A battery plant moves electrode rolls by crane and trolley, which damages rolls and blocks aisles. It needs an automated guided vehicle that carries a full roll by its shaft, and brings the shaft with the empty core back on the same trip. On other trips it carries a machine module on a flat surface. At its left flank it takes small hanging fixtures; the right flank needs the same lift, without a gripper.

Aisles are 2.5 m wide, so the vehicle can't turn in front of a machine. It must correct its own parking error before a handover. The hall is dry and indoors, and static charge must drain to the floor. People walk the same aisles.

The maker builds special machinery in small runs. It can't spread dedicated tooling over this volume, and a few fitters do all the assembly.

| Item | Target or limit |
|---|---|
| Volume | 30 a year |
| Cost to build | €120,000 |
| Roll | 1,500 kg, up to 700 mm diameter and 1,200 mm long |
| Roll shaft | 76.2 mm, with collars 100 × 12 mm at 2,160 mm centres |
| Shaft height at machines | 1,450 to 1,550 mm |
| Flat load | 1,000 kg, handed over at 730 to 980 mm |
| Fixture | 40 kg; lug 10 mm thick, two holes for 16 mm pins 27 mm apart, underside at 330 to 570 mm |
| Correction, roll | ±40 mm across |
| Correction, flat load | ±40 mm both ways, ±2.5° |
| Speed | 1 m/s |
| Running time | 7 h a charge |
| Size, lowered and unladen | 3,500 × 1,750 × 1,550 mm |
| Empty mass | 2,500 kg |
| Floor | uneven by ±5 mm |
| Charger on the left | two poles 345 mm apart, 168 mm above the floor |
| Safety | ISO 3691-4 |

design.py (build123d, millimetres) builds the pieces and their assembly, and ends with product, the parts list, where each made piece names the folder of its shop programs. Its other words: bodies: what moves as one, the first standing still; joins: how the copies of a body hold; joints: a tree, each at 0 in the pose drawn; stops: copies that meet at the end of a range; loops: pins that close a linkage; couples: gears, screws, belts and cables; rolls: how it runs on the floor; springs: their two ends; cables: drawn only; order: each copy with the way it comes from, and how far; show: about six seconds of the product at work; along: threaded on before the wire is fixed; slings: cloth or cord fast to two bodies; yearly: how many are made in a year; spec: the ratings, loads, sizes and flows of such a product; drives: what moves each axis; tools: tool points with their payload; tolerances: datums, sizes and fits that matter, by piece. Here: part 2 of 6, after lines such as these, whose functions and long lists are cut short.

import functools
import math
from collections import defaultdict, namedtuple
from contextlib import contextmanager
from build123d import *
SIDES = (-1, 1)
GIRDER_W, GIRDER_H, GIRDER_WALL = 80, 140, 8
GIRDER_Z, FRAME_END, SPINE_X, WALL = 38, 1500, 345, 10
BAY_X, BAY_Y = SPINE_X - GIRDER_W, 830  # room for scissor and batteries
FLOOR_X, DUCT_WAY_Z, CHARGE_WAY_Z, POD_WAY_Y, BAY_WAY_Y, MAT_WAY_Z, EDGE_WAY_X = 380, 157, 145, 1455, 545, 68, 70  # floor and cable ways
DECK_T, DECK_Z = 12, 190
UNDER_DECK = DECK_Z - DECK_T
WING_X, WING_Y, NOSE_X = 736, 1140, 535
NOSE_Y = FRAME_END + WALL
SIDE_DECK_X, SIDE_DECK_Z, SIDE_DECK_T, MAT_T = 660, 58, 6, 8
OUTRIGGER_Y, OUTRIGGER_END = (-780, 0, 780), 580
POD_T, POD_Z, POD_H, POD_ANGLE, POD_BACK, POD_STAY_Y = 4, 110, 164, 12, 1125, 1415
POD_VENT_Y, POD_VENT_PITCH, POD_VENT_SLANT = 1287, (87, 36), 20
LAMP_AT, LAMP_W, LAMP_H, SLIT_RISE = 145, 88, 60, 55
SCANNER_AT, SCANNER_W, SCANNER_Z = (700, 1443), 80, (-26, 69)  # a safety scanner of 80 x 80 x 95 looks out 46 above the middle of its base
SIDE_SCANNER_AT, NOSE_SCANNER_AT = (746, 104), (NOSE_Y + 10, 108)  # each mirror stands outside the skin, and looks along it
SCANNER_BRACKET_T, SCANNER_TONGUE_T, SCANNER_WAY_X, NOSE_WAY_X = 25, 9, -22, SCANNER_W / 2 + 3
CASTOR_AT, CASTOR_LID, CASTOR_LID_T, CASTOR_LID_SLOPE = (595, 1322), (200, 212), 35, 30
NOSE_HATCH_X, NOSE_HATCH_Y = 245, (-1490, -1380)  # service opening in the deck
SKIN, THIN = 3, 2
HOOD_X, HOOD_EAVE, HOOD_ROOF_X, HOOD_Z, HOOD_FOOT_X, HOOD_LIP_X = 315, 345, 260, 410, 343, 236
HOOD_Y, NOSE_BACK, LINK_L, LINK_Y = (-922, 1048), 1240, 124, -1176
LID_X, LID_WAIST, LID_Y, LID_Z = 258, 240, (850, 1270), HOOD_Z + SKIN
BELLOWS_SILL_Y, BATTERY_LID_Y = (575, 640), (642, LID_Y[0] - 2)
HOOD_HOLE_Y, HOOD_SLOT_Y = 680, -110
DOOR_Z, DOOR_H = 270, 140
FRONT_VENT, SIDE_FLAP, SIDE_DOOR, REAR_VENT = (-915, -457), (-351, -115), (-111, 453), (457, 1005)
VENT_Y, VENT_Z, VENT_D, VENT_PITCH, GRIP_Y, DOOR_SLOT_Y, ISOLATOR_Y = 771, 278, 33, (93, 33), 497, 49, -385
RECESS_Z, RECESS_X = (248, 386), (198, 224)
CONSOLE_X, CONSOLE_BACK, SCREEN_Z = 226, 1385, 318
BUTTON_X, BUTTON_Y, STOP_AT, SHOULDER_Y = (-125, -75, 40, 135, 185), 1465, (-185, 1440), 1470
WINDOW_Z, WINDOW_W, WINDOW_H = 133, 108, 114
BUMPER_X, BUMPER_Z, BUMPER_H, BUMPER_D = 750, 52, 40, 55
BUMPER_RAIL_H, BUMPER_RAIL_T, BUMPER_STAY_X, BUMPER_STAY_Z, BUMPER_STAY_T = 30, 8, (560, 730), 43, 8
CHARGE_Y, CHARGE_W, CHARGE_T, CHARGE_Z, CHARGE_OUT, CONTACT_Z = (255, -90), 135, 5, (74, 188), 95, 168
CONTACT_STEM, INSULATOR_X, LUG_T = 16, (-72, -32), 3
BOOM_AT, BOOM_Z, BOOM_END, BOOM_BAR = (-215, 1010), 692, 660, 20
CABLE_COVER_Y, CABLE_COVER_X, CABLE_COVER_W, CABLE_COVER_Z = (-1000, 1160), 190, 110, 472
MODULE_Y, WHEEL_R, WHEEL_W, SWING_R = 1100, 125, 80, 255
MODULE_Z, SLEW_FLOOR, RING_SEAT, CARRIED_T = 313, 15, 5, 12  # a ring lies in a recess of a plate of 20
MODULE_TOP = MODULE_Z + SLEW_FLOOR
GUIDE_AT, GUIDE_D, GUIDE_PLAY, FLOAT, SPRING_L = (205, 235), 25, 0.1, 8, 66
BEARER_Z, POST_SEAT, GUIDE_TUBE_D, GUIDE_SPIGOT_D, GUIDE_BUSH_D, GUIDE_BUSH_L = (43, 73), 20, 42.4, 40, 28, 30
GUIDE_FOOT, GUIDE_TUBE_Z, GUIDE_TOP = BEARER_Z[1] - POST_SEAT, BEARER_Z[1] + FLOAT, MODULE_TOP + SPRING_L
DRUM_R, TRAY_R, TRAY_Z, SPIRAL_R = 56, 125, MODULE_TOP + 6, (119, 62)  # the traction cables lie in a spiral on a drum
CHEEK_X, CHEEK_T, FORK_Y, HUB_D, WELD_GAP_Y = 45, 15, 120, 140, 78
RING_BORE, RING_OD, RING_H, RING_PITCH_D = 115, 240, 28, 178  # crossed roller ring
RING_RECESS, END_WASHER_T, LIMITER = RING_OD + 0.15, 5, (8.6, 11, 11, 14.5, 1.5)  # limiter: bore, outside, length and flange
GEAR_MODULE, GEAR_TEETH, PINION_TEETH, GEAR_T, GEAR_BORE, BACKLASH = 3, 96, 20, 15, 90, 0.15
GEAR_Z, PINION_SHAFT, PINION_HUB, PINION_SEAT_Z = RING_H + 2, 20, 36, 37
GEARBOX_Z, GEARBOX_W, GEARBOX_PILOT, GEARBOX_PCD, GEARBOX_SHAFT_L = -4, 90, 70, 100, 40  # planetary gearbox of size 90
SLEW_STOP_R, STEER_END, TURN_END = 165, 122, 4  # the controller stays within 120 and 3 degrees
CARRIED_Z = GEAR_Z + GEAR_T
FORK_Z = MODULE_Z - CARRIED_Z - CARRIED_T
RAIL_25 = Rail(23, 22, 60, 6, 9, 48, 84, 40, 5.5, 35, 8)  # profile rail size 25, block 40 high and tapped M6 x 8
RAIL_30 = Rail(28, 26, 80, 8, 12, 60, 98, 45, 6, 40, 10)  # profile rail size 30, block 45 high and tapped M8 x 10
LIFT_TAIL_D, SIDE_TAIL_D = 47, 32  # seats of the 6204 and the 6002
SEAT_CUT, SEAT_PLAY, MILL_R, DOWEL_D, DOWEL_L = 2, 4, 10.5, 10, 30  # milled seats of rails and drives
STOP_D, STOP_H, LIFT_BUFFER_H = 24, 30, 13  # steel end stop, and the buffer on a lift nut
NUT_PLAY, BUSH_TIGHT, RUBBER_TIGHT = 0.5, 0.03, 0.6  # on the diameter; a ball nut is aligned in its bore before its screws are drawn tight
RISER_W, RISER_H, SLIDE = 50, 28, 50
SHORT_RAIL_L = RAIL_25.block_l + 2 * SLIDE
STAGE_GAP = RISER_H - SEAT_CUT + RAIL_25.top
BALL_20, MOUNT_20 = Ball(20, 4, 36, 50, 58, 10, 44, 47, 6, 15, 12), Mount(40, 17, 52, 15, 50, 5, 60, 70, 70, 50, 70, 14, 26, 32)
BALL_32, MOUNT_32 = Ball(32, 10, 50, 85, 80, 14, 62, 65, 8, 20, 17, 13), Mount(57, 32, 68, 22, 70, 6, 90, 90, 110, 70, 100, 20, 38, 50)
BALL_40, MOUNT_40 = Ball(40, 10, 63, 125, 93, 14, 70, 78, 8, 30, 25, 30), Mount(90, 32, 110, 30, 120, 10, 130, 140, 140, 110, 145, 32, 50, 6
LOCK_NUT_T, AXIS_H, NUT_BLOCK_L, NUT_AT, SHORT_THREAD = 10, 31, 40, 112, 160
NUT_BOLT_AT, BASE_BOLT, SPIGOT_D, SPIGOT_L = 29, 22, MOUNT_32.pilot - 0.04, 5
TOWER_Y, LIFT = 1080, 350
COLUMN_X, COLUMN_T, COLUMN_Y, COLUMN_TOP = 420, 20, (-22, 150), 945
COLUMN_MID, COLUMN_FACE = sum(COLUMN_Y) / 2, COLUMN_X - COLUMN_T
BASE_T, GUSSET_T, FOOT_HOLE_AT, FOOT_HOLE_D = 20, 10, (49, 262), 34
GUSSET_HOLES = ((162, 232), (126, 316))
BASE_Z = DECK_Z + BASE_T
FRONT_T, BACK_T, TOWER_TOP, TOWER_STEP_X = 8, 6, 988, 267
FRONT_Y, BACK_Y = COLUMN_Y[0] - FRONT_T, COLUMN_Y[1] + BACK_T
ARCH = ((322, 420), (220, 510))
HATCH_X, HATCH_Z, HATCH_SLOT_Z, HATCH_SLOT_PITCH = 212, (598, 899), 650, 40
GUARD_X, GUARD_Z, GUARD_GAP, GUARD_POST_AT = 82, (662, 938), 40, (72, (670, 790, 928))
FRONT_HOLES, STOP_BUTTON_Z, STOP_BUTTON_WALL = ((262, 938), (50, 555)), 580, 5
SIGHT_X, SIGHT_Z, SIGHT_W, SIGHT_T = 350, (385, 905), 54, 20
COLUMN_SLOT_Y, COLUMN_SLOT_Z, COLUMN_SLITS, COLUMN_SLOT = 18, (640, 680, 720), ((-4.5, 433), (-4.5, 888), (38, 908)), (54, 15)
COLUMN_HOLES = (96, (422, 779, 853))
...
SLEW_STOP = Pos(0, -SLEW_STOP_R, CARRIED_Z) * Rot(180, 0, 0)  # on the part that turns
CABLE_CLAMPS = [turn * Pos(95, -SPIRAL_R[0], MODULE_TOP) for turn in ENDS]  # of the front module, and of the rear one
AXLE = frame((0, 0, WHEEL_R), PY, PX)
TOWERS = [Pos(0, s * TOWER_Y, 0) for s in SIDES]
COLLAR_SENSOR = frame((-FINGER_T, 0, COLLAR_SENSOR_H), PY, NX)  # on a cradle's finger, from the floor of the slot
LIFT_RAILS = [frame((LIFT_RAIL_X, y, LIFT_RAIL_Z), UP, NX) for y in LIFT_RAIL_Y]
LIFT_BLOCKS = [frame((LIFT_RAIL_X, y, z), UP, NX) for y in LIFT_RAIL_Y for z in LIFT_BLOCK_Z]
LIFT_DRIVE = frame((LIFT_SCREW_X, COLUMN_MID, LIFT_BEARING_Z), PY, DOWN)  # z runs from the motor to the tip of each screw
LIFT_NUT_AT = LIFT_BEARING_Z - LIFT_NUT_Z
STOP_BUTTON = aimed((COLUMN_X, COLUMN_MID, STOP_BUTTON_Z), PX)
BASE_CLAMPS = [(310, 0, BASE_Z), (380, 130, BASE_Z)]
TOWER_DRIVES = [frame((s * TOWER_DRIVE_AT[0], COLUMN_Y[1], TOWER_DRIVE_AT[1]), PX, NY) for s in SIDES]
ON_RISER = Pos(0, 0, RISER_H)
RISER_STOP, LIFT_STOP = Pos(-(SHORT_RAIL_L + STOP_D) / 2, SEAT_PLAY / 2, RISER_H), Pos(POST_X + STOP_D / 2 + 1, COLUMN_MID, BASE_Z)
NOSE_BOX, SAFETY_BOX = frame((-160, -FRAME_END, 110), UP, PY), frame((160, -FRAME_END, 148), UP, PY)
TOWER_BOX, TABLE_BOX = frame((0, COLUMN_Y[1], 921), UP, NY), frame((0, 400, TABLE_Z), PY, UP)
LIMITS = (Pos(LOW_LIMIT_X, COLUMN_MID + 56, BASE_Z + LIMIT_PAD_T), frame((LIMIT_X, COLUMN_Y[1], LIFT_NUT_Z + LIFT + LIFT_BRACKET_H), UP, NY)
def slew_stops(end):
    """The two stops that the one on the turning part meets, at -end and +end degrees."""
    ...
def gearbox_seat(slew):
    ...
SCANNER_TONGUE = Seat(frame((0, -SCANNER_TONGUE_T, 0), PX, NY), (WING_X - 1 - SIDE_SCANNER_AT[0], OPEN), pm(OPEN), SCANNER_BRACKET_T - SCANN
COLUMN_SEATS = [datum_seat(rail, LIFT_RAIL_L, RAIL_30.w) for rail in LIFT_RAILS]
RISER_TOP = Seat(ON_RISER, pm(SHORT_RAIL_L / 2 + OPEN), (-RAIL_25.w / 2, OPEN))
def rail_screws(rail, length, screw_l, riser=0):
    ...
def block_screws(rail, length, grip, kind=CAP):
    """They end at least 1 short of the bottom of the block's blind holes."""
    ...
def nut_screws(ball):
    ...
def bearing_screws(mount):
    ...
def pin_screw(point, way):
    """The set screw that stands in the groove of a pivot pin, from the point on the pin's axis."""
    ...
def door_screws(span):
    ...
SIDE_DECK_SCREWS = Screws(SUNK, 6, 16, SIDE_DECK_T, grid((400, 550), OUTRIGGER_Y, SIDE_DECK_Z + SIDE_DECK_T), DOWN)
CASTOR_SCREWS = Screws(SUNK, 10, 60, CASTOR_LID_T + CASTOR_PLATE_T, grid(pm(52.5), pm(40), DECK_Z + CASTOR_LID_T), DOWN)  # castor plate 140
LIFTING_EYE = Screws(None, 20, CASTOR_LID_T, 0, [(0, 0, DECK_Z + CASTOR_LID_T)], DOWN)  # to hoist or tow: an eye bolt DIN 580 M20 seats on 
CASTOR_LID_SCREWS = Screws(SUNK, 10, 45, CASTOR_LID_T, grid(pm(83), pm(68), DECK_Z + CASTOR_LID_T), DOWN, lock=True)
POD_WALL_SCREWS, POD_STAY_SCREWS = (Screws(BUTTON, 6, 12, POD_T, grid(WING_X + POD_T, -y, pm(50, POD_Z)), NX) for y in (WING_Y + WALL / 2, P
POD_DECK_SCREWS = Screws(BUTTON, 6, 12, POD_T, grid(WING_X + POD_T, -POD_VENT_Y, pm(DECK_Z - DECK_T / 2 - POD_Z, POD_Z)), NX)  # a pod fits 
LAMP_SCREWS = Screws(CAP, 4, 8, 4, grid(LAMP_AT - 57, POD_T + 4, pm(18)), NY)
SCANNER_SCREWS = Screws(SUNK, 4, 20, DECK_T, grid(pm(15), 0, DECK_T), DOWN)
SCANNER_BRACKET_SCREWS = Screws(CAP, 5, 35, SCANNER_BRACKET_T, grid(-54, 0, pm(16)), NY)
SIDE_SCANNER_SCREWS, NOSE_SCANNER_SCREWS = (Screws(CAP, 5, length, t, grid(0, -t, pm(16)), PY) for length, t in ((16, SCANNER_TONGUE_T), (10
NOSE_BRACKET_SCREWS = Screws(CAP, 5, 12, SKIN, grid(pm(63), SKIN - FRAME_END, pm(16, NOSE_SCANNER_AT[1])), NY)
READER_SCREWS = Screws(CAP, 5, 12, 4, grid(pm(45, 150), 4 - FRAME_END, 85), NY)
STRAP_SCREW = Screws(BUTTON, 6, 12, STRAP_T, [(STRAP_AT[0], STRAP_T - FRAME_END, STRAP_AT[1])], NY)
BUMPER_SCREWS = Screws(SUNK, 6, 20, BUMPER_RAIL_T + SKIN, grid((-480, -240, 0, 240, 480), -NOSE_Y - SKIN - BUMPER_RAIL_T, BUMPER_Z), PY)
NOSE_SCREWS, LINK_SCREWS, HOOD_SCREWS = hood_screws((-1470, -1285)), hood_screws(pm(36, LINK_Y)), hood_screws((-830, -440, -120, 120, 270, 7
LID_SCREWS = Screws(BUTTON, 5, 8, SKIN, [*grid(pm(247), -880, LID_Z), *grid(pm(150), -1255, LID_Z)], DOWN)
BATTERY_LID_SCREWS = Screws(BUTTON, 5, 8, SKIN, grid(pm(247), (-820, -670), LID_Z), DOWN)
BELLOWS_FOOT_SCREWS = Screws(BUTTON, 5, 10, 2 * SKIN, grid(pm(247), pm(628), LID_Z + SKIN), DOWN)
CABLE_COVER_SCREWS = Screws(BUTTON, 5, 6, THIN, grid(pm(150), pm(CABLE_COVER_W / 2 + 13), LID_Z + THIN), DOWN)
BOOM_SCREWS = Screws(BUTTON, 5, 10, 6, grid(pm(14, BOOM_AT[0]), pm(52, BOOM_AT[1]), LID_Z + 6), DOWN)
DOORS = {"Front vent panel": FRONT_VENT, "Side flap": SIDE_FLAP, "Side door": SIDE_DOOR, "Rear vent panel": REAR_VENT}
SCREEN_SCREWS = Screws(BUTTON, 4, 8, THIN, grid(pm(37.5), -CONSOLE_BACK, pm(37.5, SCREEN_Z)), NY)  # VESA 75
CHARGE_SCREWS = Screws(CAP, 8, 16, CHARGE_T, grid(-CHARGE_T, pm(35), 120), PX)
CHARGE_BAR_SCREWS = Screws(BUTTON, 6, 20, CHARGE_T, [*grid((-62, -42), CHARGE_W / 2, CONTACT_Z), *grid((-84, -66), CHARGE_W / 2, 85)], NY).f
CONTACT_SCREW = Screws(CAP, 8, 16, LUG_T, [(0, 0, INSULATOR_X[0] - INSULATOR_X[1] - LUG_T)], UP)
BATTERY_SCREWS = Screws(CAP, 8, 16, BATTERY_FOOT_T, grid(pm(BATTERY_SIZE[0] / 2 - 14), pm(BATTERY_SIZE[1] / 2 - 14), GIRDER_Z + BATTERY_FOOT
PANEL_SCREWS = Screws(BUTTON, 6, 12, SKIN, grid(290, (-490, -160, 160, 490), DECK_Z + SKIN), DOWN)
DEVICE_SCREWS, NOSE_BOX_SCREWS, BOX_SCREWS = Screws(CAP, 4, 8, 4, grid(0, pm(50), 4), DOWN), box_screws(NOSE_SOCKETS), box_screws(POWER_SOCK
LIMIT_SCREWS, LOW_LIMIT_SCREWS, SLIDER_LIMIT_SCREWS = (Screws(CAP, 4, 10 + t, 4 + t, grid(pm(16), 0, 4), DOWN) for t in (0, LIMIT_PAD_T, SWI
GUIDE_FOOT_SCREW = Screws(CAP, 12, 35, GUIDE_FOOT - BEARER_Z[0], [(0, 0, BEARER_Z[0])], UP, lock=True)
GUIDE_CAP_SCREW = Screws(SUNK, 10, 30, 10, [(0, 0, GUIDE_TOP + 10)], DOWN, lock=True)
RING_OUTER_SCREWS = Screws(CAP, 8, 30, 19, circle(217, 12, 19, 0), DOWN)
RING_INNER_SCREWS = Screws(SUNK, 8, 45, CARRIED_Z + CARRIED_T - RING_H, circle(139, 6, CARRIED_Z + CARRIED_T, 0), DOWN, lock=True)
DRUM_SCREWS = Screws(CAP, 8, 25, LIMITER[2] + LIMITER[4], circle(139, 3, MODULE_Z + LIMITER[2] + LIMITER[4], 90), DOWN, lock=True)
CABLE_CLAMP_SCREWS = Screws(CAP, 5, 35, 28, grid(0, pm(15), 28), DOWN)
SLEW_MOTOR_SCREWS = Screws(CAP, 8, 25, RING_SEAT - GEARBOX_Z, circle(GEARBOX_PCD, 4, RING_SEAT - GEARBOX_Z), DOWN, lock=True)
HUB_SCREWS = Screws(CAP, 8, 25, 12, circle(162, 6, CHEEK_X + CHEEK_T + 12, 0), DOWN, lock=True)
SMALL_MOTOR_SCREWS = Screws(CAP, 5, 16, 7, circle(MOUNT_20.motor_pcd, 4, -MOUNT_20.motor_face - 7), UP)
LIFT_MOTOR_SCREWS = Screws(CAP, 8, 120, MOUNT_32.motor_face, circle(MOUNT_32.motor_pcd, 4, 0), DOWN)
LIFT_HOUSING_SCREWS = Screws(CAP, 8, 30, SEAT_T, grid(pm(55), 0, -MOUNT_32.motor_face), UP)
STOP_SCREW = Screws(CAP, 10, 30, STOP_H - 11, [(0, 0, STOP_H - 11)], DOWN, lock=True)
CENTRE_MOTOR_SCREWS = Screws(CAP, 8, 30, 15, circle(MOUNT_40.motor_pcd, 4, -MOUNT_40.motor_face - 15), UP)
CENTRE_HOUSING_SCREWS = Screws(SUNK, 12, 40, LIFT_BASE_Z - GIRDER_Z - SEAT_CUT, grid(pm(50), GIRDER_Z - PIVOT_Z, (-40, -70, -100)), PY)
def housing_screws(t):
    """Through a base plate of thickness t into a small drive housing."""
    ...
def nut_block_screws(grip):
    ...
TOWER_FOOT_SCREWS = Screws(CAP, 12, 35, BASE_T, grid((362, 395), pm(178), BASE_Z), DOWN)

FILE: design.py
LIFT_RAIL_SCREWS, LIFT_BLOCK_SCREWS = rail_screws(RAIL_30, LIFT_RAIL_L, 25), block_screws(RAIL_30, 20, 11)
LIFT_BRACKET_SCREWS = Screws(CAP, 10, 40, 22, grid(POST_X - 22, pm(55, COLUMN_MID), pm(16, LIFT_NUT_Z + LIFT_BRACKET_H / 2 + 2)), PX)
COLUMN_LINER_SCREWS = Screws(BUTTON, 5, 8, THIN, grid(COLUMN_FACE - THIN, COLUMN_MID, (310, 490, 670, 850)), PX)
COLUMN_EDGE_X = COLUMN_X - COLUMN_T / 2
FRONT_SCREWS = Screws(BUTTON, 8, 20, FRONT_T, grid(pm(COLUMN_EDGE_X), FRONT_Y, (290, 930)), PY)
BACK_SCREWS = Screws(BUTTON, 8, 20, BACK_T, grid(pm(COLUMN_EDGE_X), BACK_Y, (290, 905)), NY)
BACK_MID_SCREWS = Screws(BUTTON, 8, 20, BACK_T, grid(pm(COLUMN_EDGE_X), BACK_Y, (535, 692, 850)), NY)
SEAT_FRONT_SCREWS, SEAT_BACK_SCREWS = (Screws(BUTTON, 10, 25, t, grid((-305, -232, 232, 305), y, SEAT_Z + SEAT_T / 2), way) for t, y, way in ((FRONT_T, FRONT_Y, PY), (BACK_T, BACK_Y, NY)))
FLOOR_FRONT_SCREWS = Screws(BUTTON, 6, 16, FRONT_T, grid((-258, -20, 20, 258), FRONT_Y, TOWER_FLOOR_Z), PY)
FLOOR_BACK_SCREWS = Screws(BUTTON, 6, 16, BACK_T, grid(pm(200), BACK_Y, TOWER_FLOOR_Z), NY)
WALL_FACES = ((FRONT_T, FRONT_Y, PY), (BACK_T, BACK_Y, NY))  # dowels carry the lift's load from the drive seat through the walls into the columns
COLUMN_DOWELS = [Screws(None, DOWEL_D, DOWEL_L, t, grid(pm(COLUMN_EDGE_X), y, COLUMN_DOWEL_Z), way) for t, y, way in WALL_FACES]
SEAT_DOWELS = [Screws(None, DOWEL_D, DOWEL_L, t, grid(pm(SEAT_DOWEL_X), y, SEAT_Z + SEAT_T / 2), way) for t, y, way in WALL_FACES]
TIE_FRONT_SCREWS, TIE_BACK_SCREWS = (Screws(BUTTON, 8, 20, t, grid(pm(TIE_AT[0]), y, TIE_AT[1]), way) for t, y, way in ((FRONT_T, FRONT_Y, PY), (BACK_T, BACK_Y, NY)))
HATCH_SCREWS = Screws(BUTTON, 5, 8, THIN, grid((*pm(HATCH_X - 10), 0), FRONT_Y - THIN, (HATCH_Z[0] + 10, sum(HATCH_Z) / 2, HATCH_Z[1] - 10)), PY).where(lambda p: p[0] or p[2] != sum(HATCH_Z) / 2)
GUARD_Y = FRONT_Y - THIN - GUARD_GAP
GUARD_STUDS = Screws(None, 5, 10, THIN, grid(pm(GUARD_POST_AT[0]), FRONT_Y - THIN, GUARD_POST_AT[1]), PY)
GUARD_SCREWS = Screws(BUTTON, 5, 8, THIN, grid(pm(GUARD_POST_AT[0]), GUARD_Y - THIN, GUARD_POST_AT[1]), PY)
HATCH_STUDS, WALL_STUDS = GUARD_STUDS.where(lambda p: p[2] < HATCH_Z[1]), GUARD_STUDS.where(lambda p: p[2] > HATCH_Z[1])
SIGHT_SCREWS = Screws(CAP, 5, 20, 14, grid(0, FRONT_Y - 14, (SIGHT_Z[0] + 9, SIGHT_Z[1] - 9)), PY)
CROSS_SCREWS = Screws(CAP, 8, 30, CROSS_T, grid(POST_X + POST_T / 2, (COLUMN_MID, *pm(22, COLUMN_MID)), CROSS_Z), DOWN)
HEAD_COVER_SCREWS = Screws(BUTTON, 5, 12, SKIN, grid(CROSS_X + SKIN, pm(50, COLUMN_MID), CROSS_Z - CROSS_T / 2), NX)
TRIM_COVER_SCREWS = Screws(CAP, 5, 12, THIN, grid(TRIM_SCREW_X, -13, CROSS_Z + THIN), DOWN)
SHORT_RAIL_SCREWS = rail_screws(RAIL_25, SHORT_RAIL_L, 50, RISER_H)
RISER_SCREWS = SHORT_RAIL_SCREWS.at(ON_RISER)
FOOT_BLOCK_SCREWS, STAGE_BLOCK_SCREWS = block_screws(RAIL_25, 14, 7).at(ON_RISER), block_screws(RAIL_25, 20, LONG_T).at(ON_RISER)
CELL_SCREWS = Screws(CAP, 8, 20, 10, grid(pm(46, CELL_X), pm(25, BEAM_Y), FOOT_Z + FOOT_T + 10), DOWN)
PAD_SCREWS = Screws(CAP, 8, 25, PAD_T, grid(pm(23, CELL_X), pm(42, BEAM_Y), PAD_Z + PAD_T), DOWN)
FINGER_SCREWS = Screws(BUTTON, 5, 12, FINGER_T, grid(-FINGER_T, pm(12), -18), PX)
COLLAR_SENSOR_SCREWS = Screws(CAP, 4, 8, 4, grid(pm(16), 0, 4), DOWN).at(COLLAR_SENSOR)

MAST_BRACKET_SCREWS = Screws(CAP, 8, 40, BACK_T + 20, [(x, y + 20 - TOWER_Y, z) for (x, y, z), _ in BACK_MID_SCREWS.seats], NY)
MAST_SCREWS = Screws(SUNK, 8, 30, MAST_T, grid(-MAST_FACE, MAST_Y, (560, 720, 825)), PX)
SIDE_RAIL_SCREWS, SADDLE_SCREWS = rail_screws(RAIL_25, SIDE_RAIL_L, 25), block_screws(RAIL_25, 40, RISER_H + 5)
SIDE_COVER_SCREWS = Screws(BUTTON, 6, 16, SIDE_COVER_T, grid(-CARRIAGE_X - SIDE_COVER_T, pm(35, MAST_Y), (640, 925)), PX)
SIDE_BACK_SCREWS = Screws(BUTTON, 8, 16, SKIN, grid(CARRIAGE_T / 2 - CARRIAGE_X, CARRIAGE_BACK + SKIN, (630, 730, 835)), NY)
ARM_SCREWS = Screws(CAP, 8, 30, SKIN + ARM_T, [(x, y + ARM_T, z) for (x, y, z), _ in SIDE_BACK_SCREWS.seats], NY)
JAWS = [Pos(-640, CARRIAGE_BACK + SKIN + ARM_T, z) for z in JAW_Z]
JAW_SCREWS = Screws(CAP, 8, 40, 28, grid(-25, 28, pm(20)), NY)
LOCATORS = Screws(None, DOWEL_D, LOCATOR_SHANK, 0, grid((-45, -72), JAW_T / 2, JAW_H / 2), DOWN)  # they stand in the holes of a fixture's lug

LIFT_BASE_SCREWS = Screws(CAP, 10, 30, LIFT_BASE_Z - GIRDER_Z, grid(pm(145), (-440, -60, 120, 320), LIFT_BASE_Z), DOWN, lock=True)
EYE_PIN_SCREW = pin_screw((PIVOT_BOSS_L / 2, 0, 0), DOWN)
SLIDER_RAIL_SCREWS, SLIDER_BLOCK_SCREWS = rail_screws(RAIL_25, SLIDER_RAIL_L, 25), block_screws(RAIL_25, 45, 38).at(Pos(SLIDER_TRAVEL / 2, 0, 0))
SLIDE_SKIRT_SCREWS = Screws(BUTTON, 6, 16, 4, grid(MID_X + 4, (-300, 0, 300), MID_Z + 6), NX)
DISCS = [frame((s * (TABLE_X + WALL), y, DISC_Z), PY, (s, 0, 0)) for s in SIDES for y in pm(DISC_Y)]
DISC_SCREW = Screws(SUNK, 8, 35, DISC_T + 6, [(0, 0, DISC_T + 6)], DOWN)
CAMERA_FOOT_SCREWS = Screws(BUTTON, 6, 12, CAMERA_EAR_T, grid(-TABLE_X - WALL - CAMERA_EAR_T, pm(55, CAMERA_AT[1]), CAMERA_FOOT_Z), PX)
CAMERA_SCREWS = Screws(CAP, 6, 12, CAMERA_EAR_T, grid((0, 18), CAMERA_L / 2 + CAMERA_EAR_T, 0), NY).facing()


# ---------------------------------------------------------------- chassis
def make_girder():
    with BuildPart() as girder:
        x = SPINE_X - GIRDER_W / 2
        plate("y", pm(FRAME_END), pm(GIRDER_W / 2, x), (GIRDER_Z, UNDER_DECK), 10)
        plate("y", pm(FRAME_END), pm(GIRDER_W / 2 - GIRDER_WALL, x), (GIRDER_Z + GIRDER_WALL, UNDER_DECK - GIRDER_WALL), 10 - GIRDER_WALL, CUT)
        tap(CHARGE_SCREWS.at(*[HALF_TURN * place for place in CHARGERS]), through=GIRDER_WALL)
        holes(grid(SPINE_X, pm(POD_WAY_Y), DUCT_WAY_Z), NX, 20, GIRDER_W)  # cable ways
        holes(grid(SPINE_X, [-y for y in CHARGE_Y], CHARGE_WAY_Z), NX, GROMMET_D, GIRDER_WALL)
        holes(grid(BAY_X, BAY_WAY_Y, (95, 135)), PX, 20, GIRDER_WALL)
        holes([(SPINE_X, -BAY_WAY_Y, MAT_WAY_Z)], NX, 9, GIRDER_W)
    return girder.part


def make_floor_plate():
    with BuildPart() as floor:
        plate("z", (GIRDER_Z - WALL, GIRDER_Z), pm(FLOOR_X), pm(BAY_Y + 2 * WALL), 15)
        tap(LIFT_BASE_SCREWS, BATTERY_SCREWS.at(*BATTERIES), through=WALL)
    return floor.part


def make_cross_wall():
    with BuildPart() as wall:
        block(pm(BAY_X), (-BAY_Y - WALL, -BAY_Y), (GIRDER_Z, UNDER_DECK))
        slots("y", (-BAY_Y - WALL, -BAY_Y), [(x, 110) for x in pm(120)], 140, 60)
    return wall.part


def make_outrigger():
    with BuildPart() as bar:
        block((SPINE_X, OUTRIGGER_END), pm(30), (GIRDER_Z, SIDE_DECK_Z))
        tap(SIDE_DECK_SCREWS)
    return bar.part


def edge_way():
    holes([(EDGE_WAY_X, -FRAME_END, BUMPER_Z)], NY, SLEEVE_D, WALL + SKIN + BUMPER_RAIL_T)  # for the bumper's cable


def scanner_way(span, half, above=0):
    """The opening in which a nose scanner stands, with the same play all round."""
    play, (low, high) = half - SCANNER_W / 2, (NOSE_SCANNER_AT[1] + z for z in SCANNER_Z)
    plate("y", span, pm(half), (low - play, high + play + above), 3, CUT)


def make_end_plate():
    with BuildPart() as end:
        span = (-NOSE_Y, -FRAME_END)
        block(pm(NOSE_X - 5), span, (GIRDER_Z, UNDER_DECK))
        scanner_way(span, NOSE_WAY_X, 20)
        tap(BUMPER_SCREWS, NOSE_BRACKET_SCREWS, READER_SCREWS, STRAP_SCREW, NOSE_BOX_SCREWS.at(NOSE_BOX, SAFETY_BOX), through=WALL)
        edge_way()
    return end.part


def make_wing_wall():
    with BuildPart() as wall:
        block((SPINE_X, WING_X), (-WING_Y - WALL, -WING_Y), (GIRDER_Z, UNDER_DECK))
        tap(POD_WALL_SCREWS)
        tap(SCANNER_BRACKET_SCREWS.at(SCANNER_BRACKET), through=WALL)
        holes([spot(SCANNER_BRACKET, (SCANNER_WAY_X, 0, 0))], NY, 11, SCANNER_BRACKET_T + WALL)
    return wall.part


def make_scanner_bracket():
    with BuildPart() as bracket:
        block((-66, 14), (-SCANNER_BRACKET_T, 0), pm(30))
        milled(SCANNER_TONGUE)
        holes([(SCANNER_WAY_X, 0, 0)], NY, 11, SCANNER_BRACKET_T)  # cable way
        clear(SCANNER_BRACKET_SCREWS, SIDE_SCANNER_SCREWS)
    return bracket.part


def make_nose_bracket():
    with BuildPart() as bracket:
        x, foot, web = NOSE_WAY_X + SKIN / 2, SKIN / 2 - FRAME_END, NOSE_SCANNER.position.Y + SKIN / 2  # it bridges the end plate's opening
        folded("z", pm(26, NOSE_SCANNER_AT[1]), both([(72, foot), (x, foot), (x, web)]), SKIN)
        holes([spot(NOSE_SCANNER, (SCANNER_WAY_X, 0, 0))], PY, 11, SKIN)
        clear(NOSE_BRACKET_SCREWS, NOSE_SCANNER_SCREWS.at(NOSE_SCANNER))
    return bracket.part


def make_pod_stay():
    with BuildPart() as stay:
        block((WING_X - WALL, WING_X), pm(15, -POD_STAY_Y), (45, UNDER_DECK))
        tap(POD_STAY_SCREWS, through=WALL)
    return stay.part


def make_deck_plate():
    with BuildPart() as deck:
        span, foot_x, slant = (UNDER_DECK, DECK_Z), COLUMN_X + 16, (WING_X - NOSE_X) * math.tan(math.radians(POD_ANGLE))
        prism("z", span, both([(BAY_X, -BAY_Y), (BAY_X, -1), (SPINE_X, -1), (SPINE_X, 200 - TOWER_Y), (foot_x, 200 - TOWER_Y), (foot_x, -WING_Y), (WING_X, -WING_Y),
                               (WING_X, slant + 6 - NOSE_Y), (WING_X - 7, slant - NOSE_Y), (NOSE_X, 1 - NOSE_Y), (NOSE_X - 5, -NOSE_Y)]))
        holes([(0, -MODULE_Y, DECK_Z)], DOWN, 2 * SWING_R, DECK_T)
        for x in pm(CASTOR_AT[0]):
            plate("z", span, pm(71, x), pm(90, -CASTOR_AT[1]), 6, CUT)
        plate("z", span, pm(NOSE_HATCH_X), NOSE_HATCH_Y, 20, CUT)
        holes([spot(MODULE * post, (0, 0, DECK_Z)) for post in GUIDES], DOWN, 48, DECK_T)  # for the guide tubes
        mirrored = (HERE, HALF_TURN)
        tap(CASTOR_LID_SCREWS.at(*CASTORS), TOWER_FOOT_SCREWS.at(*[turn * tower for turn in mirrored for tower in TOWERS]), NOSE_SCREWS, HOOD_SCREWS.at(*mirrored), PANEL_SCREWS.at(*mirrored),
            LINK_SCREWS, through=DECK_T)
        tap(POD_DECK_SCREWS.at(*PODS).where(lambda p: p[2] > POD_Z))
        clear(SCANNER_SCREWS.at(*SCANNERS))
    return deck.part


def make_side_deck():
    with BuildPart() as deck:
        plate("z", (SIDE_DECK_Z, SIDE_DECK_Z + SIDE_DECK_T), (SPINE_X + 6, SIDE_DECK_X), pm(WING_Y - 6), 6)
        clear(SIDE_DECK_SCREWS)
    return deck.part


def make_castor_lid():
    with BuildPart() as lid:
        foot, slope = CASTOR_LID[1] / 2, CASTOR_LID_T * math.tan(math.radians(CASTOR_LID_SLOPE))
        prism("x", pm(CASTOR_LID[0] / 2), both([(foot, DECK_Z), (foot - slope, DECK_Z + CASTOR_LID_T)]))
        clear(CASTOR_SCREWS, CASTOR_LID_SCREWS)
        tap(LIFTING_EYE, through=CASTOR_LID_T)
    return lid.part


def make_corner_pod():
    with BuildPart() as pod:
        side = WING_X + POD_T / 2
        start = spot(POD_FACE, (0, POD_T / 2, 0))[:2]
        folded("z", pm(POD_H / 2, POD_Z), [start, (side, start[1] + (side - start[0]) * math.tan(math.radians(POD_ANGLE))), (side, -POD_BACK)], POD_T)
        span = (WING_X, WING_X + POD_T)
        slots("x", span, [*((y, POD_Z) for y in pm(POD_VENT_PITCH[0], -POD_VENT_Y)), *((-POD_VENT_Y, z) for z in pm(POD_VENT_PITCH[1], POD_Z))], 60, 15, -POD_VENT_SLANT)
        holes([(WING_X, -POD_VENT_Y, POD_Z)], PX, 16, POD_T)
        with BuildSketch(Plane(POD_FACE * Rot(90, 0, 0))):
            with Locations((LAMP_AT, 0)):
                RectangleRounded(LAMP_W + 1, LAMP_H + 1, 15.5)
            with Locations(*[(LAMP_AT, z) for z in pm(SLIT_RISE)]):
                SlotOverall(LAMP_W + 8, 14)
        extrude(amount=-POD_T, mode=CUT)
        clear(POD_WALL_SCREWS, POD_STAY_SCREWS, POD_DECK_SCREWS)
        tap(LAMP_SCREWS.at(POD_FACE), through=POD_T)
    return pod.part


def make_bumper_stay():
    with BuildPart() as stay:
        y, slant = -NOSE_Y - SKIN, math.tan(math.radians(POD_ANGLE))  # it fills the wedge between the pod and the end of the bumper's rail
        prism("z", pm(BUMPER_STAY_T / 2), [*[(x, y) for x in BUMPER_STAY_X], *[(x, y + (x - POD_FACE.position.X) * slant) for x in BUMPER_STAY_X[::-1]]])
    return stay.part


def make_bumper_rail():
    with BuildPart() as rail:
        block(pm(BUMPER_X), (-NOSE_Y - SKIN - BUMPER_RAIL_T, -NOSE_Y - SKIN), pm(BUMPER_RAIL_H / 2, BUMPER_Z))
        clear(BUMPER_SCREWS)
        edge_way()
    return rail.part


def make_charge_bracket():
    with BuildPart() as bracket:
        y, (low, high) = (CHARGE_W - CHARGE_T) / 2, CHARGE_Z
        folded("z", CHARGE_Z, [(-CHARGE_OUT, -y), (-CHARGE_T / 2, -y), (-CHARGE_T / 2, y), (-CHARGE_OUT, y)], CHARGE_T)
        prism("y", pm(CHARGE_W / 2), [(-CHARGE_OUT, low + 24), (-72, high), (-CHARGE_OUT, high)], mode=CUT)
        slots("y", pm(CHARGE_W / 2), [(-48, 100), (-46, 136)], 46, 20, -20)
        clear(CHARGE_SCREWS, CHARGE_BAR_SCREWS)
        holes([(0, 0, CHARGE_WAY_Z)], NX, GROMMET_D, CHARGE_T)
    return bracket.part


def make_charge_insulator():
    with BuildPart() as bar:
        block(INSULATOR_X, pm(CHARGE_W / 2 - CHARGE_T), pm(20, CONTACT_Z))
        tap(CHARGE_BAR_SCREWS)
        holes([spot(CONTACT)], PX, CONTACT_STEM + 0.5, INSULATOR_X[1] - INSULATOR_X[0])
    return bar.part


def make_charge_guide():
    with BuildPart() as bar:
        block((-CHARGE_OUT, -55), pm(CHARGE_W / 2 - CHARGE_T), pm(10, 85))
        tap(CHARGE_BAR_SCREWS)
    return bar.part


def make_charge_contact():
    with BuildPart() as contact:
        r, end = CONTACT_STEM / 2, INSULATOR_X[0] - INSULATOR_X[1]
        turned([(0, end), (r - 0.5, end), (r, end + 0.5), (r, 0), (19, 0), (19, 10), (17, 12), (0, 12)])  # the lug bears on the stem's end, not on plastic
        tap(CONTACT_SCREW)
    return contact.part


# ---------------------------------------------------------------- hood and noses
HOOD_LINE = [(HOOD_ROOF_X, HOOD_Z - SKIN / 2), (HOOD_X - SKIN / 2, HOOD_EAVE), (HOOD_X - SKIN / 2, DECK_Z + SKIN / 2), (HOOD_FOOT_X, DECK_Z + SKIN / 2)]


def make_nose_hood():
    with BuildPart() as hood:
        folded("y", (-NOSE_Y, -NOSE_BACK), both(HOOD_LINE[::-1]), SKIN)
        for place in SHOULDERS:
            holes([spot(place)], heading(place, DOWN), 22.5, SKIN)
        clear(NOSE_SCREWS)
        tap(LID_SCREWS, through=SKIN)
    return hood.part

def make_nose_front():
    with BuildPart() as front:
        span = (-NOSE_Y - SKIN, -NOSE_Y)
        prism("y", span, both([(NOSE_X, GIRDER_Z), (NOSE_X, DECK_Z), (HOOD_X, DECK_Z), (HOOD_X, HOOD_EAVE + 1), (HOOD_ROOF_X + 1, HOOD_Z)]), 3)
        prism("y", span, both(list(zip(RECESS_X, RECESS_Z))), 6, CUT)
        scanner_way(span, NOSE_WAY_X)
        holes([(x, -NOSE_Y, z) for (x, _, z), _ in BUMPER_SCREWS.seats], NY, CLEARANCE[6], SKIN)
        edge_way()
    return front.part


def make_nose_window():
    with BuildPart() as pane:
        span = (-NOSE_Y - 2 * SKIN, -NOSE_Y - SKIN)
        plate("y", span, pm(WINDOW_W / 2), pm(WINDOW_H / 2, WINDOW_Z), 18)
        scanner_way(span, SCANNER_W / 2 + 1)
    return pane.part


def make_console():
    with BuildPart() as console:
        y, z = -CONSOLE_BACK - THIN / 2, RECESS_Z[0] - THIN / 2
        folded("x", pm(CONSOLE_X), [(-NOSE_Y, z), (y, z), (y, HOOD_Z - SKIN)], THIN)
        holes([*grid(BUTTON_X, -BUTTON_Y, RECESS_Z[0]), (STOP_AT[0], -STOP_AT[1], RECESS_Z[0])], DOWN, 22.5, THIN)
        holes([(0, -CONSOLE_BACK, SCREEN_Z)], NY, 30, THIN)
        clear(SCREEN_SCREWS)
    return console.part


def make_console_cheek():
    with BuildPart() as cheek:
        block((0, THIN), (-NOSE_Y, -CONSOLE_BACK), (RECESS_Z[0] - THIN, HOOD_Z - SKIN))
    return cheek.part


def make_hood_side_right():
    with BuildPart() as side:
        folded("y", HOOD_Y, [(HOOD_LIP_X, HOOD_Z - SKIN / 2), *HOOD_LINE], SKIN)
        span, height = (HOOD_X - SKIN, HOOD_X), pm(DOOR_H / 2 - 12, DOOR_Z)
        for y0, y1 in DOORS.values():
            plate("x", span, (y0 + 20, y1 - 20), height, 8, CUT)
            tap(door_screws((y0, y1)), through=SKIN)
        plate("x", span, pm(30, ISOLATOR_Y), height, 8, CUT)
        x, _, z = spot(SHOULDERS[1])
        with BuildSketch(Plane((x, 0, z), x_dir=PY, z_dir=heading(SHOULDERS[1], UP))):
            with Locations((HOOD_HOLE_Y, 0)):
                Circle(10)
            with Locations((HOOD_SLOT_Y, 0)):
                SlotOverall(50, 10, rotation=90)
        extrude(amount=-SKIN, mode=CUT)
        clear(HOOD_SCREWS)
        tap(LID_SCREWS.at(*ENDS), BATTERY_LID_SCREWS.at(*ENDS), BELLOWS_FOOT_SCREWS, through=SKIN)
    return side.part


def make_hood_side_left():
    with BuildPart() as side:
        add(make_hood_side_right().mirror(Plane.YZ))
    return side.part


def make_hood_link():
    with BuildPart() as link:
        folded("y", pm(LINK_L / 2), [(HOOD_LIP_X, HOOD_Z - SKIN / 2), *HOOD_LINE], SKIN)
        clear(LINK_SCREWS.at(Pos(0, -LINK_Y, 0)))
    return link.part


def make_hood_lid():
    with BuildPart() as lid:
        span = (HOOD_Z, LID_Z)
        prism("z", span, both([(LID_X, -LID_Y[0]), (LID_X, HOOD_Y[0] + 4), (LID_WAIST, HOOD_Y[0] + 4), (LID_WAIST, -NOSE_BACK - 4), (LID_X, -NOSE_BACK - 4), (LID_X, -LID_Y[1])]), 3)
        slots("z", span, [(0, -abs(y)) for y in CABLE_COVER_Y], 120, 40)
        clear(LID_SCREWS)
        tap(CABLE_COVER_SCREWS.at(*[Pos(0, -abs(y), 0) for y in CABLE_COVER_Y]), BOOM_SCREWS.at(HALF_TURN), through=SKIN)
    return lid.part


def make_battery_lid():
    with BuildPart() as lid:
        plate("z", (HOOD_Z, LID_Z), pm(LID_X), (-BATTERY_LID_Y[1], -BATTERY_LID_Y[0]), 3)
        clear(BATTERY_LID_SCREWS)
    return lid.part


def make_bellows_sill():
    with BuildPart() as sill:
        plate("z", (HOOD_Z, LID_Z), pm(LID_X), (-BELLOWS_SILL_Y[1], -BELLOWS_SILL_Y[0]), 3)
        clear(BELLOWS_FOOT_SCREWS)
    return sill.part


def make_cable_cover():
    with BuildPart() as cover:
        y = (CABLE_COVER_W - THIN) / 2
        folded("x", pm(CABLE_COVER_X), both([(y + 24, LID_Z + THIN / 2), (y, LID_Z + THIN / 2), (y, CABLE_COVER_Z - THIN / 2)]), THIN)
        clear(CABLE_COVER_SCREWS)
    return cover.part


def door(span):
    plate("x", (HOOD_X, HOOD_X + THIN), span, pm(DOOR_H / 2, DOOR_Z), 4)
    clear(door_screws(span))


def vent_panel(span, s):
    """Three staggered rows of holes, and two finger holds at the inner end."""
    door(span)
    along, up = VENT_PITCH
    pattern = [*grid(HOOD_X, [s * (VENT_Y + along * k) for k in range(-2, 3)], VENT_Z), *grid(HOOD_X, [s * (VENT_Y + along * (k + 0.5)) for k in range(-2, 2)], pm(up, VENT_Z))]
    holes([p for p in pattern if span[0] + VENT_D < p[1] < span[1] - VENT_D], PX, VENT_D, THIN)
    holes([(HOOD_X, s * GRIP_Y, VENT_Z + up)], PX, 26, THIN)
    slots("x", (HOOD_X, HOOD_X + THIN), [(s * GRIP_Y, VENT_Z - up)], 44, 30, 90)


def make_front_vent_panel():
    with BuildPart() as panel:
        vent_panel(FRONT_VENT, -1)
    return panel.part


def make_rear_vent_panel():
    with BuildPart() as panel:
        vent_panel(REAR_VENT, 1)
    return panel.part


def make_side_door():
    with BuildPart() as panel:
        door(SIDE_DOOR)
        slots("x", (HOOD_X, HOOD_X + THIN), [(DOOR_SLOT_Y, DOOR_Z - 4)], 200, 22)
        slots("x", (HOOD_X, HOOD_X + THIN), [(DOOR_SLOT_Y, DOOR_Z + 56)], 200, 12)
    return panel.part


def make_side_flap():
    with BuildPart() as panel:
        door(SIDE_FLAP)
    return panel.part


def make_boom_foot():
    with BuildPart() as foot:
        plate("z", (LID_Z, LID_Z + 6), pm(24, BOOM_AT[0]), pm(64, BOOM_AT[1]), 4)
        clear(BOOM_SCREWS)
    return foot.part


def make_boom_post():
    with BuildPart() as post:
        block(pm(BOOM_BAR / 2, BOOM_AT[0]), pm(BOOM_BAR / 2, BOOM_AT[1]), (LID_Z + 6, BOOM_Z - 12))
    return post.part


def make_boom_arm():
    with BuildPart() as arm:
        block(pm(BOOM_BAR / 2, BOOM_AT[0]), (BOOM_END, BOOM_AT[1] + BOOM_BAR / 2), (BOOM_Z - 12, BOOM_Z))
    return arm.part


# ---------------------------------------------------------------- drive modules and slewing joints
def slew_seat(place, end):
    """What a plate needs to carry a slewing ring, its motor and its stops. Recess and pilot are bored in one set-up, and hold the gears' centres."""
    holes([spot(place)], heading(place, DOWN), RING_PITCH_D + 12, SLEW_FLOOR)
    seats([spot(place, (0, 0, RING_SEAT))], heading(place, DOWN), RING_RECESS, RING_SEAT)
    seats([spot(place * SLEW_MOTOR)], heading(place, UP), GEARBOX_PILOT, RING_SEAT - GEARBOX_Z)
    tap(RING_OUTER_SCREWS.at(place), through=SLEW_FLOOR)
    tap(STOP_SCREW.at(*[place * stop_place for stop_place in slew_stops(end)]), through=SLEW_FLOOR + RING_SEAT)
    clear(SLEW_MOTOR_SCREWS.at(place * SLEW_MOTOR))


def make_module_plate():
    with BuildPart() as module:
        x, y = (v + 33 for v in GUIDE_AT)
        quarter = [(110, GUIDE_AT[1]), (150, y), (x, y), (x, 120), (160, 70)]
        prism("z", (MODULE_Z - RING_SEAT, MODULE_TOP), both([*quarter, *[(u, -v) for u, v in quarter[::-1]]]), 22)
        holes([spot(post, (0, 0, MODULE_TOP)) for post in GUIDES], DOWN, GUIDE_SPIGOT_D + 0.4, SLEW_FLOOR + RING_SEAT)  # the guide tubes are welded in
        milled(gearbox_seat(STEER_SLEW))
        slew_seat(STEER_SLEW, STEER_END)
        tap(CABLE_CLAMP_SCREWS.at(*CABLE_CLAMPS), through=SLEW_FLOOR + RING_SEAT)
    return module.part


def make_guide_tube():
    with BuildPart() as tube:
        disc(GUIDE_TUBE_D, GUIDE_TUBE_Z, MODULE_Z - RING_SEAT)  # a bush at each end: so far apart, traction doesn't cock them
        disc(GUIDE_SPIGOT_D, MODULE_Z - RING_SEAT, MODULE_TOP)
        disc(GUIDE_BUSH_D, GUIDE_TUBE_Z, MODULE_TOP, CUT)
    return tube.part


def make_post_bearer():
    with BuildPart() as bearer:
        block((-30, BAY_X - GUIDE_AT[0]), pm(25), BEARER_Z)
        seats([(0, 0, BEARER_Z[1])], DOWN, GUIDE_D, POST_SEAT)
        clear(GUIDE_FOOT_SCREW)
    return bearer.part


def make_guide_post():
    with BuildPart() as post:
        r = (GUIDE_D - GUIDE_PLAY) / 2
        turned([(0, GUIDE_FOOT), (r - 1, GUIDE_FOOT), (r, GUIDE_FOOT + 1), (r, GUIDE_TOP - 1), (r - 1, GUIDE_TOP), (0, GUIDE_TOP)])
        tap(GUIDE_FOOT_SCREW, GUIDE_CAP_SCREW)
    return post.part


def make_spring_cap():
    with BuildPart() as cap:
        low, r = MODULE_TOP + FLOAT, GUIDE_D / 2 + 0.25
        turned([(0, GUIDE_TOP), (r, GUIDE_TOP), (r, low), (18, low), (19, low + 1), (19, GUIDE_TOP), (29, GUIDE_TOP), (29, GUIDE_TOP + 9), (28, GUIDE_TOP + 10), (0, GUIDE_TOP + 10)])
        clear(GUIDE_CAP_SCREW)
    return cap.part


def make_module_spring():
    with BuildPart() as spring:
        disc(56, 0, SPRING_L)
        disc(40, 0, SPRING_L, CUT)
    return spring.part


def make_slewing_gear():
    with BuildPart() as gear:
        pad(teeth(GEAR_TEETH).translate((0, 0, GEAR_Z)), "z", (GEAR_Z, CARRIED_Z))
        disc(GEAR_BORE, GEAR_Z, CARRIED_Z, CUT)
        clear(RING_INNER_SCREWS)
    return gear.part


def make_gear_hub():
    with BuildPart() as hub:
        ring, gear = RING_BORE / 2 - 0.03, GEAR_BORE / 2 - 0.03
        turned([(36, RING_H - 6), (ring - 1, RING_H - 6), (ring, RING_H - 5), (ring, RING_H), (80, RING_H), (80, GEAR_Z), (gear, GEAR_Z), (gear, GEAR_Z + 9), (gear - 1, GEAR_Z + 10), (36, GEAR_Z + 10)])
        clear(RING_INNER_SCREWS)
    return hub.part


def make_slewing_pinion():
    with BuildPart() as pinion:
        low, high = GEAR_Z - 1, CARRIED_Z - 1
        pad(teeth(PINION_TEETH).translate((0, 0, low)), "z", (low, high))
        disc(PINION_HUB, 0, low)
        seats(CENTRE, UP, PINION_SHAFT, high)
        disc(28, PINION_SEAT_Z, high, CUT)  # for the end washer
        key_block(PINION_SHAFT, (0, high), 0.01, 0.3, CUT)
    return pinion.part


def make_cable_drum():
    with BuildPart() as drum:
        top = TRAY_Z + 24
        turned([(48, MODULE_Z), (80, MODULE_Z), (80, TRAY_Z - 3), (TRAY_R, TRAY_Z - 3), (TRAY_R, TRAY_Z), (DRUM_R, TRAY_Z), (DRUM_R, top), (DRUM_R - 4, top), (DRUM_R - 4, TRAY_Z), (48, TRAY_Z)])
        block((35, 70), (-28, 34), (TRAY_Z, top), CUT)  # the cables pass in here, and are tied to the core
        limiters = [spot(place) for place in DRUM_SCREWS.along(LIMITER[4])]  # they take the screws' force off the plastic
        holes(limiters, DOWN, LIMITER[1] + 0.3, LIMITER[2])
        holes(limiters, UP, LIMITER[3] + 1, TRAY_Z - MODULE_Z)
    return drum.part


def make_fork_top():
    with BuildPart() as top:
        span = (FORK_Z, FORK_Z + CARRIED_T)
        prism("z", span, [(-90, -55), (-20, -SLEW_STOP_R - 20), (20, -SLEW_STOP_R - 20), (50, -FORK_Y - 6), (132, -FORK_Y - 6), (132, FORK_Y + 6), (-30, FORK_Y + 6), (-90, 55)], 12)
        slots("z", span, [(45 * math.cos(math.radians(30)), 45 * math.sin(math.radians(30)))], 130, 28, 30)  # cable way
        clear(RING_INNER_SCREWS.at(STEER_SLEW))
        tap(STOP_SCREW.at(STEER_SLEW * SLEW_STOP), through=CARRIED_T)
    return top.part


def make_fork_cheek():
    with BuildPart() as cheek:
        with BuildSketch(across("x", CHEEK_X)):
            Polygon((-FORK_Y, 150), (-95, WHEEL_R), (95, WHEEL_R), (FORK_Y, 150), (FORK_Y, FORK_Z), (-FORK_Y, FORK_Z), align=None)
            with Locations((0, WHEEL_R)):
                Circle(95)
                Circle(HUB_D / 2 + 0.5, mode=CUT)
        extrude(amount=CHEEK_T)
        plate("x", (CHEEK_X, CHEEK_X + CHEEK_T), pm(WELD_GAP_Y), (FORK_Z - 12, FORK_Z + 12), 8, CUT)  # keeps the weld off the ring's screws
        tap(HUB_SCREWS.at(AXLE), through=CHEEK_T)
    return cheek.part


def make_fork_rib():
    with BuildPart() as rib:
        x = CHEEK_X + CHEEK_T
        prism("y", pm(WALL / 2), [(x, 160), (x + 12, 160), (126, FORK_Z - 12), (126, FORK_Z), (x, FORK_Z)])
    return rib.part


# ---------------------------------------------------------------- pieces that the screw drives share
def coupling_ends(mount):
    """Where a coupling's hub on the screw ends, where the two shafts meet, and where its hub on the motor ends."""
    return -mount.depth - 3 - LOCK_NUT_T, mount.shaft_l - mount.motor_face + 1, 6 - mount.motor_face


def clamp_way(mount, side, out):
    """A point in line with the coupling's clamp screw, so far out to one side."""
    end, middle, _ = coupling_ends(mount)
    return Vector(side) * out + Vector(UP).cross(Vector(side)) * round(mount.coupling_d / 3) + (0, 0, (end + middle + 3) // 2)


def drive_housing(mount, half, low, high, side):
    """A block with the bearing unit's bore, and in one side a hole in line with the coupling's clamp screw."""
    block(pm(half), (-low, high), (-mount.length, 0))
    seats(CENTRE, DOWN, mount.bore, mount.length)
    wall = half if side == PX else low
    holes([clamp_way(mount, side, wall)], -Vector(side), 11, wall)
    tap(bearing_screws(mount))


def make_small_drive_housing():
    with BuildPart() as housing:
        drive_housing(MOUNT_20, MOUNT_20.w / 2, AXIS_H + SEAT_CUT, AXIS_H, PX)
        seats([(0, 0, -MOUNT_20.length)], UP, MOUNT_20.pilot, 4)
        tap(SMALL_MOTOR_SCREWS, housing_screws(LONG_T + LONG_SKIM))
    return housing.part


def make_lift_drive_housing():
    with BuildPart() as housing:
        drive_housing(MOUNT_32, 65, MOUNT_32.w / 2, MOUNT_32.w / 2, NY)
        span = (-MOUNT_32.length - SPIGOT_L, -MOUNT_32.length)
        disc(SPIGOT_D, *span)  # it shares the seat's bore with the motor's pilot
        disc(MOUNT_32.bore, *span, CUT)
        clear(LIFT_MOTOR_SCREWS)
        tap(LIFT_HOUSING_SCREWS)  # it stays on its seat when the motor is changed
    return housing.part


def make_centre_drive_housing():
    with BuildPart() as housing:
        drive_housing(MOUNT_40, MOUNT_40.w / 2, PIVOT_Z - LIFT_BASE_Z + SEAT_CUT, MOUNT_40.w / 2, PX)
        seats([(0, 0, -MOUNT_40.length)], UP, MOUNT_40.pilot, 4)
        tap(CENTRE_MOTOR_SCREWS, CENTRE_HOUSING_SCREWS)
    return housing.part


def make_nut_block():
    with BuildPart() as holder:
        block(pm(30), (-25, STAGE_GAP - AXIS_H), (-NUT_BLOCK_L, 0))
        seats(CENTRE, DOWN, BALL_20.nut_d + NUT_PLAY, NUT_BLOCK_L)
        tap(nut_screws(BALL_20), nut_block_screws(8))
    return holder.part


def make_rail_riser():
    with BuildPart() as riser:
        block((-SHORT_RAIL_L / 2 - STOP_D, SHORT_RAIL_L / 2), pm(RISER_W / 2), (0, RISER_H + SEAT_CUT))
        milled(RISER_TOP)
        clear(RISER_SCREWS)
        tap(STOP_SCREW.at(RISER_STOP))
    return riser.part


def make_stop_sleeve():
    with BuildPart() as sleeve:
        r = STOP_D / 2
        turned([(0, 0), (r, 0), (r, STOP_H - 0.5), (r - 0.5, STOP_H), (0, STOP_H)])
        clear(STOP_SCREW, sunk=STOP_H - STOP_SCREW.grip)
    return sleeve.part


# ---------------------------------------------------------------- towers
def make_column_base():
    with BuildPart() as base:
        inner, strip, outer = LIFT_SCREW_X - 33, SPINE_X + 1, COLUMN_X + 16
        prism("z", (DECK_Z, BASE_Z), [(strip, -200), (outer, -200), (outer, 200), (strip, 200), (strip, BACK_Y), (inner, BACK_Y), (inner, FRONT_Y), (strip, FRONT_Y)], 6)
        seats([(LIFT_SCREW_X, COLUMN_MID, BASE_Z)], DOWN, LIFT_TAIL_D, BASE_T)  # for a 6204 bearing
        lead_ins([(LIFT_SCREW_X, COLUMN_MID, DECK_Z)], UP, LIFT_TAIL_D)
        clear(TOWER_FOOT_SCREWS)
        holes(BASE_CLAMPS, DOWN, 9, BASE_T)  # to clamp it on the mill
        tap(STOP_SCREW.at(LIFT_STOP), LOW_LIMIT_SCREWS.at(LIMITS[0]), through=BASE_T)
    return base.part


def make_switch_pad():
    with BuildPart() as seat:
        plate("z", (-LIMIT_PAD_T, 0), pm(24), pm(10), 3)
        clear(LOW_LIMIT_SCREWS)
    return seat.part


def make_column_plate_right():
    with BuildPart() as column:
        span = (COLUMN_FACE, COLUMN_X)
        block(span, COLUMN_Y, (BASE_Z, COLUMN_TOP))
        slots("x", span, [(COLUMN_SLOT_Y, z) for z in COLUMN_SLOT_Z], *COLUMN_SLOT)
        slots("x", span, COLUMN_SLITS, *COLUMN_SLOT, 90)
        holes([(COLUMN_FACE, *FOOT_HOLE_AT)], PX, FOOT_HOLE_D, COLUMN_T)
        holes(grid(COLUMN_FACE, *COLUMN_HOLES), PX, 9, COLUMN_T)
        holes([spot(STOP_BUTTON)], NX, 22.5, COLUMN_T)
        holes([spot(STOP_BUTTON, (0, 0, -STOP_BUTTON_WALL))], NX, 40, COLUMN_T)  # for the button's nut
        milled(*COLUMN_SEATS)
        ream(*COLUMN_DOWELS)
        tap(LIFT_RAIL_SCREWS.at(*LIFT_RAILS), FRONT_SCREWS, BACK_SCREWS, BACK_MID_SCREWS, COLUMN_LINER_SCREWS)
    return column.part


def make_column_plate_left():
    with BuildPart() as column:
        add(make_column_plate_right().mirror(Plane.YZ))
    return column.part


def make_column_liner():
    with BuildPart() as liner:
        plate("x", (COLUMN_FACE - THIN, COLUMN_FACE), pm(COLUMN_LINER_W / 2, COLUMN_MID), COLUMN_LINER_Z, 3)
        holes([(COLUMN_FACE, COLUMN_MID, STOP_BUTTON_Z)], NX, 42, THIN)  # for the stop button and its nut
        clear(COLUMN_LINER_SCREWS)
    return liner.part


def make_foot_gusset():
    with BuildPart() as gusset:
        prism("x", (0, GUSSET_T), both([(182, BASE_Z), (182, BASE_Z + 25), (142, 348), (45, 395)]))
        holes(grid(0, pm(FOOT_HOLE_AT[0]), FOOT_HOLE_AT[1]), PX, FOOT_HOLE_D, GUSSET_T)
        holes([(0, s * y, z) for y, z in GUSSET_HOLES for s in SIDES], PX, 10, GUSSET_T)
    return gusset.part


def make_push_post():
    with BuildPart() as post:
        block((POST_X, POST_X + POST_T), pm(82, COLUMN_MID), POST_Z)
        holes([POST_CLAMP], PX, 9, POST_X + POST_T)  # to clamp it on the mill
        clear(LIFT_BLOCK_SCREWS.at(*LIFT_BLOCKS), sunk=POST_T)
        tap(LIFT_BRACKET_SCREWS, through=POST_T)
        tap(CROSS_SCREWS)
    return post.part


def make_lift_nut_bracket():
    with BuildPart() as bracket:
        nose, ear = LIFT_SCREW_X - 38, POST_X - 22
        half = [(nose, 22), (nose + 14, 36), (ear, 36), (ear, 68), (POST_X, 68)]
        prism("z", (LIFT_NUT_Z, LIFT_NUT_Z + LIFT_BRACKET_H), [(x, COLUMN_MID + s * y) for s in SIDES for x, y in half[::-s]])
        fillet([e for e in bracket.edges().filter_by(Axis.Z) if e.center().X == ear and abs(e.center().Y - COLUMN_MID) < 40], 10.5)
        seats([(LIFT_SCREW_X, COLUMN_MID, LIFT_NUT_Z)], UP, BALL_32.nut_d + 2 * NUT_PLAY, LIFT_BRACKET_H)
        tap(nut_screws(BALL_32).at(LIFT_DRIVE * Pos(0, 0, LIFT_NUT_AT)))
        clear(LIFT_BRACKET_SCREWS)
    return bracket.part


def tower_wall(span):
    """The portal's outline: two legs, an arch over the hood and a raised middle."""
    prism("y", span, both([ARCH[1], ARCH[0], (ARCH[0][0], BASE_Z + 8), (COLUMN_X, BASE_Z + 8), (COLUMN_X, COLUMN_TOP), (TOWER_STEP_X, COLUMN_TOP), (TOWER_STEP_X, TOWER_TOP)]), 5)


def make_tower_front():
    with BuildPart() as front:
        span = (FRONT_Y, COLUMN_Y[0])
        tower_wall(span)
        plate("y", span, pm(HATCH_X - 25), (HATCH_Z[0] + 22, HATCH_Z[1] - 22), 15, CUT)
        slots("y", span, [(x, sum(SIGHT_Z) / 2) for x in pm(SIGHT_X)], SIGHT_Z[1] - SIGHT_Z[0] - 56, 20, 90)
        holes([(s * x, FRONT_Y, z) for x, z in FRONT_HOLES for s in SIDES], PY, 9, FRONT_T)
        clear(FRONT_SCREWS, SEAT_FRONT_SCREWS, FLOOR_FRONT_SCREWS, TIE_FRONT_SCREWS)
        ream(COLUMN_DOWELS[0], SEAT_DOWELS[0])
        tap(WALL_STUDS, through=FRONT_T)
        tap(HATCH_SCREWS, SIGHT_SCREWS.at(*[Pos(x, 0, 0) for x in pm(SIGHT_X)]), through=FRONT_T)
    return front.part


def make_tower_back():
    with BuildPart() as back:
        tower_wall((COLUMN_Y[1], BACK_Y))
        clear(BACK_SCREWS, BACK_MID_SCREWS, SEAT_BACK_SCREWS, FLOOR_BACK_SCREWS, TIE_BACK_SCREWS)
        ream(COLUMN_DOWELS[1], SEAT_DOWELS[1])
        tap(DEVICE_SCREWS.at(*TOWER_DRIVES), BOX_SCREWS.at(TOWER_BOX), LIMIT_SCREWS.at(LIMITS[1]), through=BACK_T)
        holes(grid(pm(SIDE_WAY_AT[0]), COLUMN_Y[1], SIDE_WAY_AT[1]), PY, GROMMET_D, BACK_T)  # cable ways
    return back.part


def make_tower_floor():
    with BuildPart() as floor:
        span, x = pm(6, TOWER_FLOOR_Z), LIFT_SCREW_X - 47
        prism("z", span, both([(270, COLUMN_Y[0]), (270, COLUMN_Y[0] + 20), (x, COLUMN_Y[0] + 20), (x, COLUMN_Y[1])]))
        slots("z", span, [(x, 90) for x in pm(170)], 100, 50)  # cable ways
        tap(FLOOR_FRONT_SCREWS, FLOOR_BACK_SCREWS)
    return floor.part
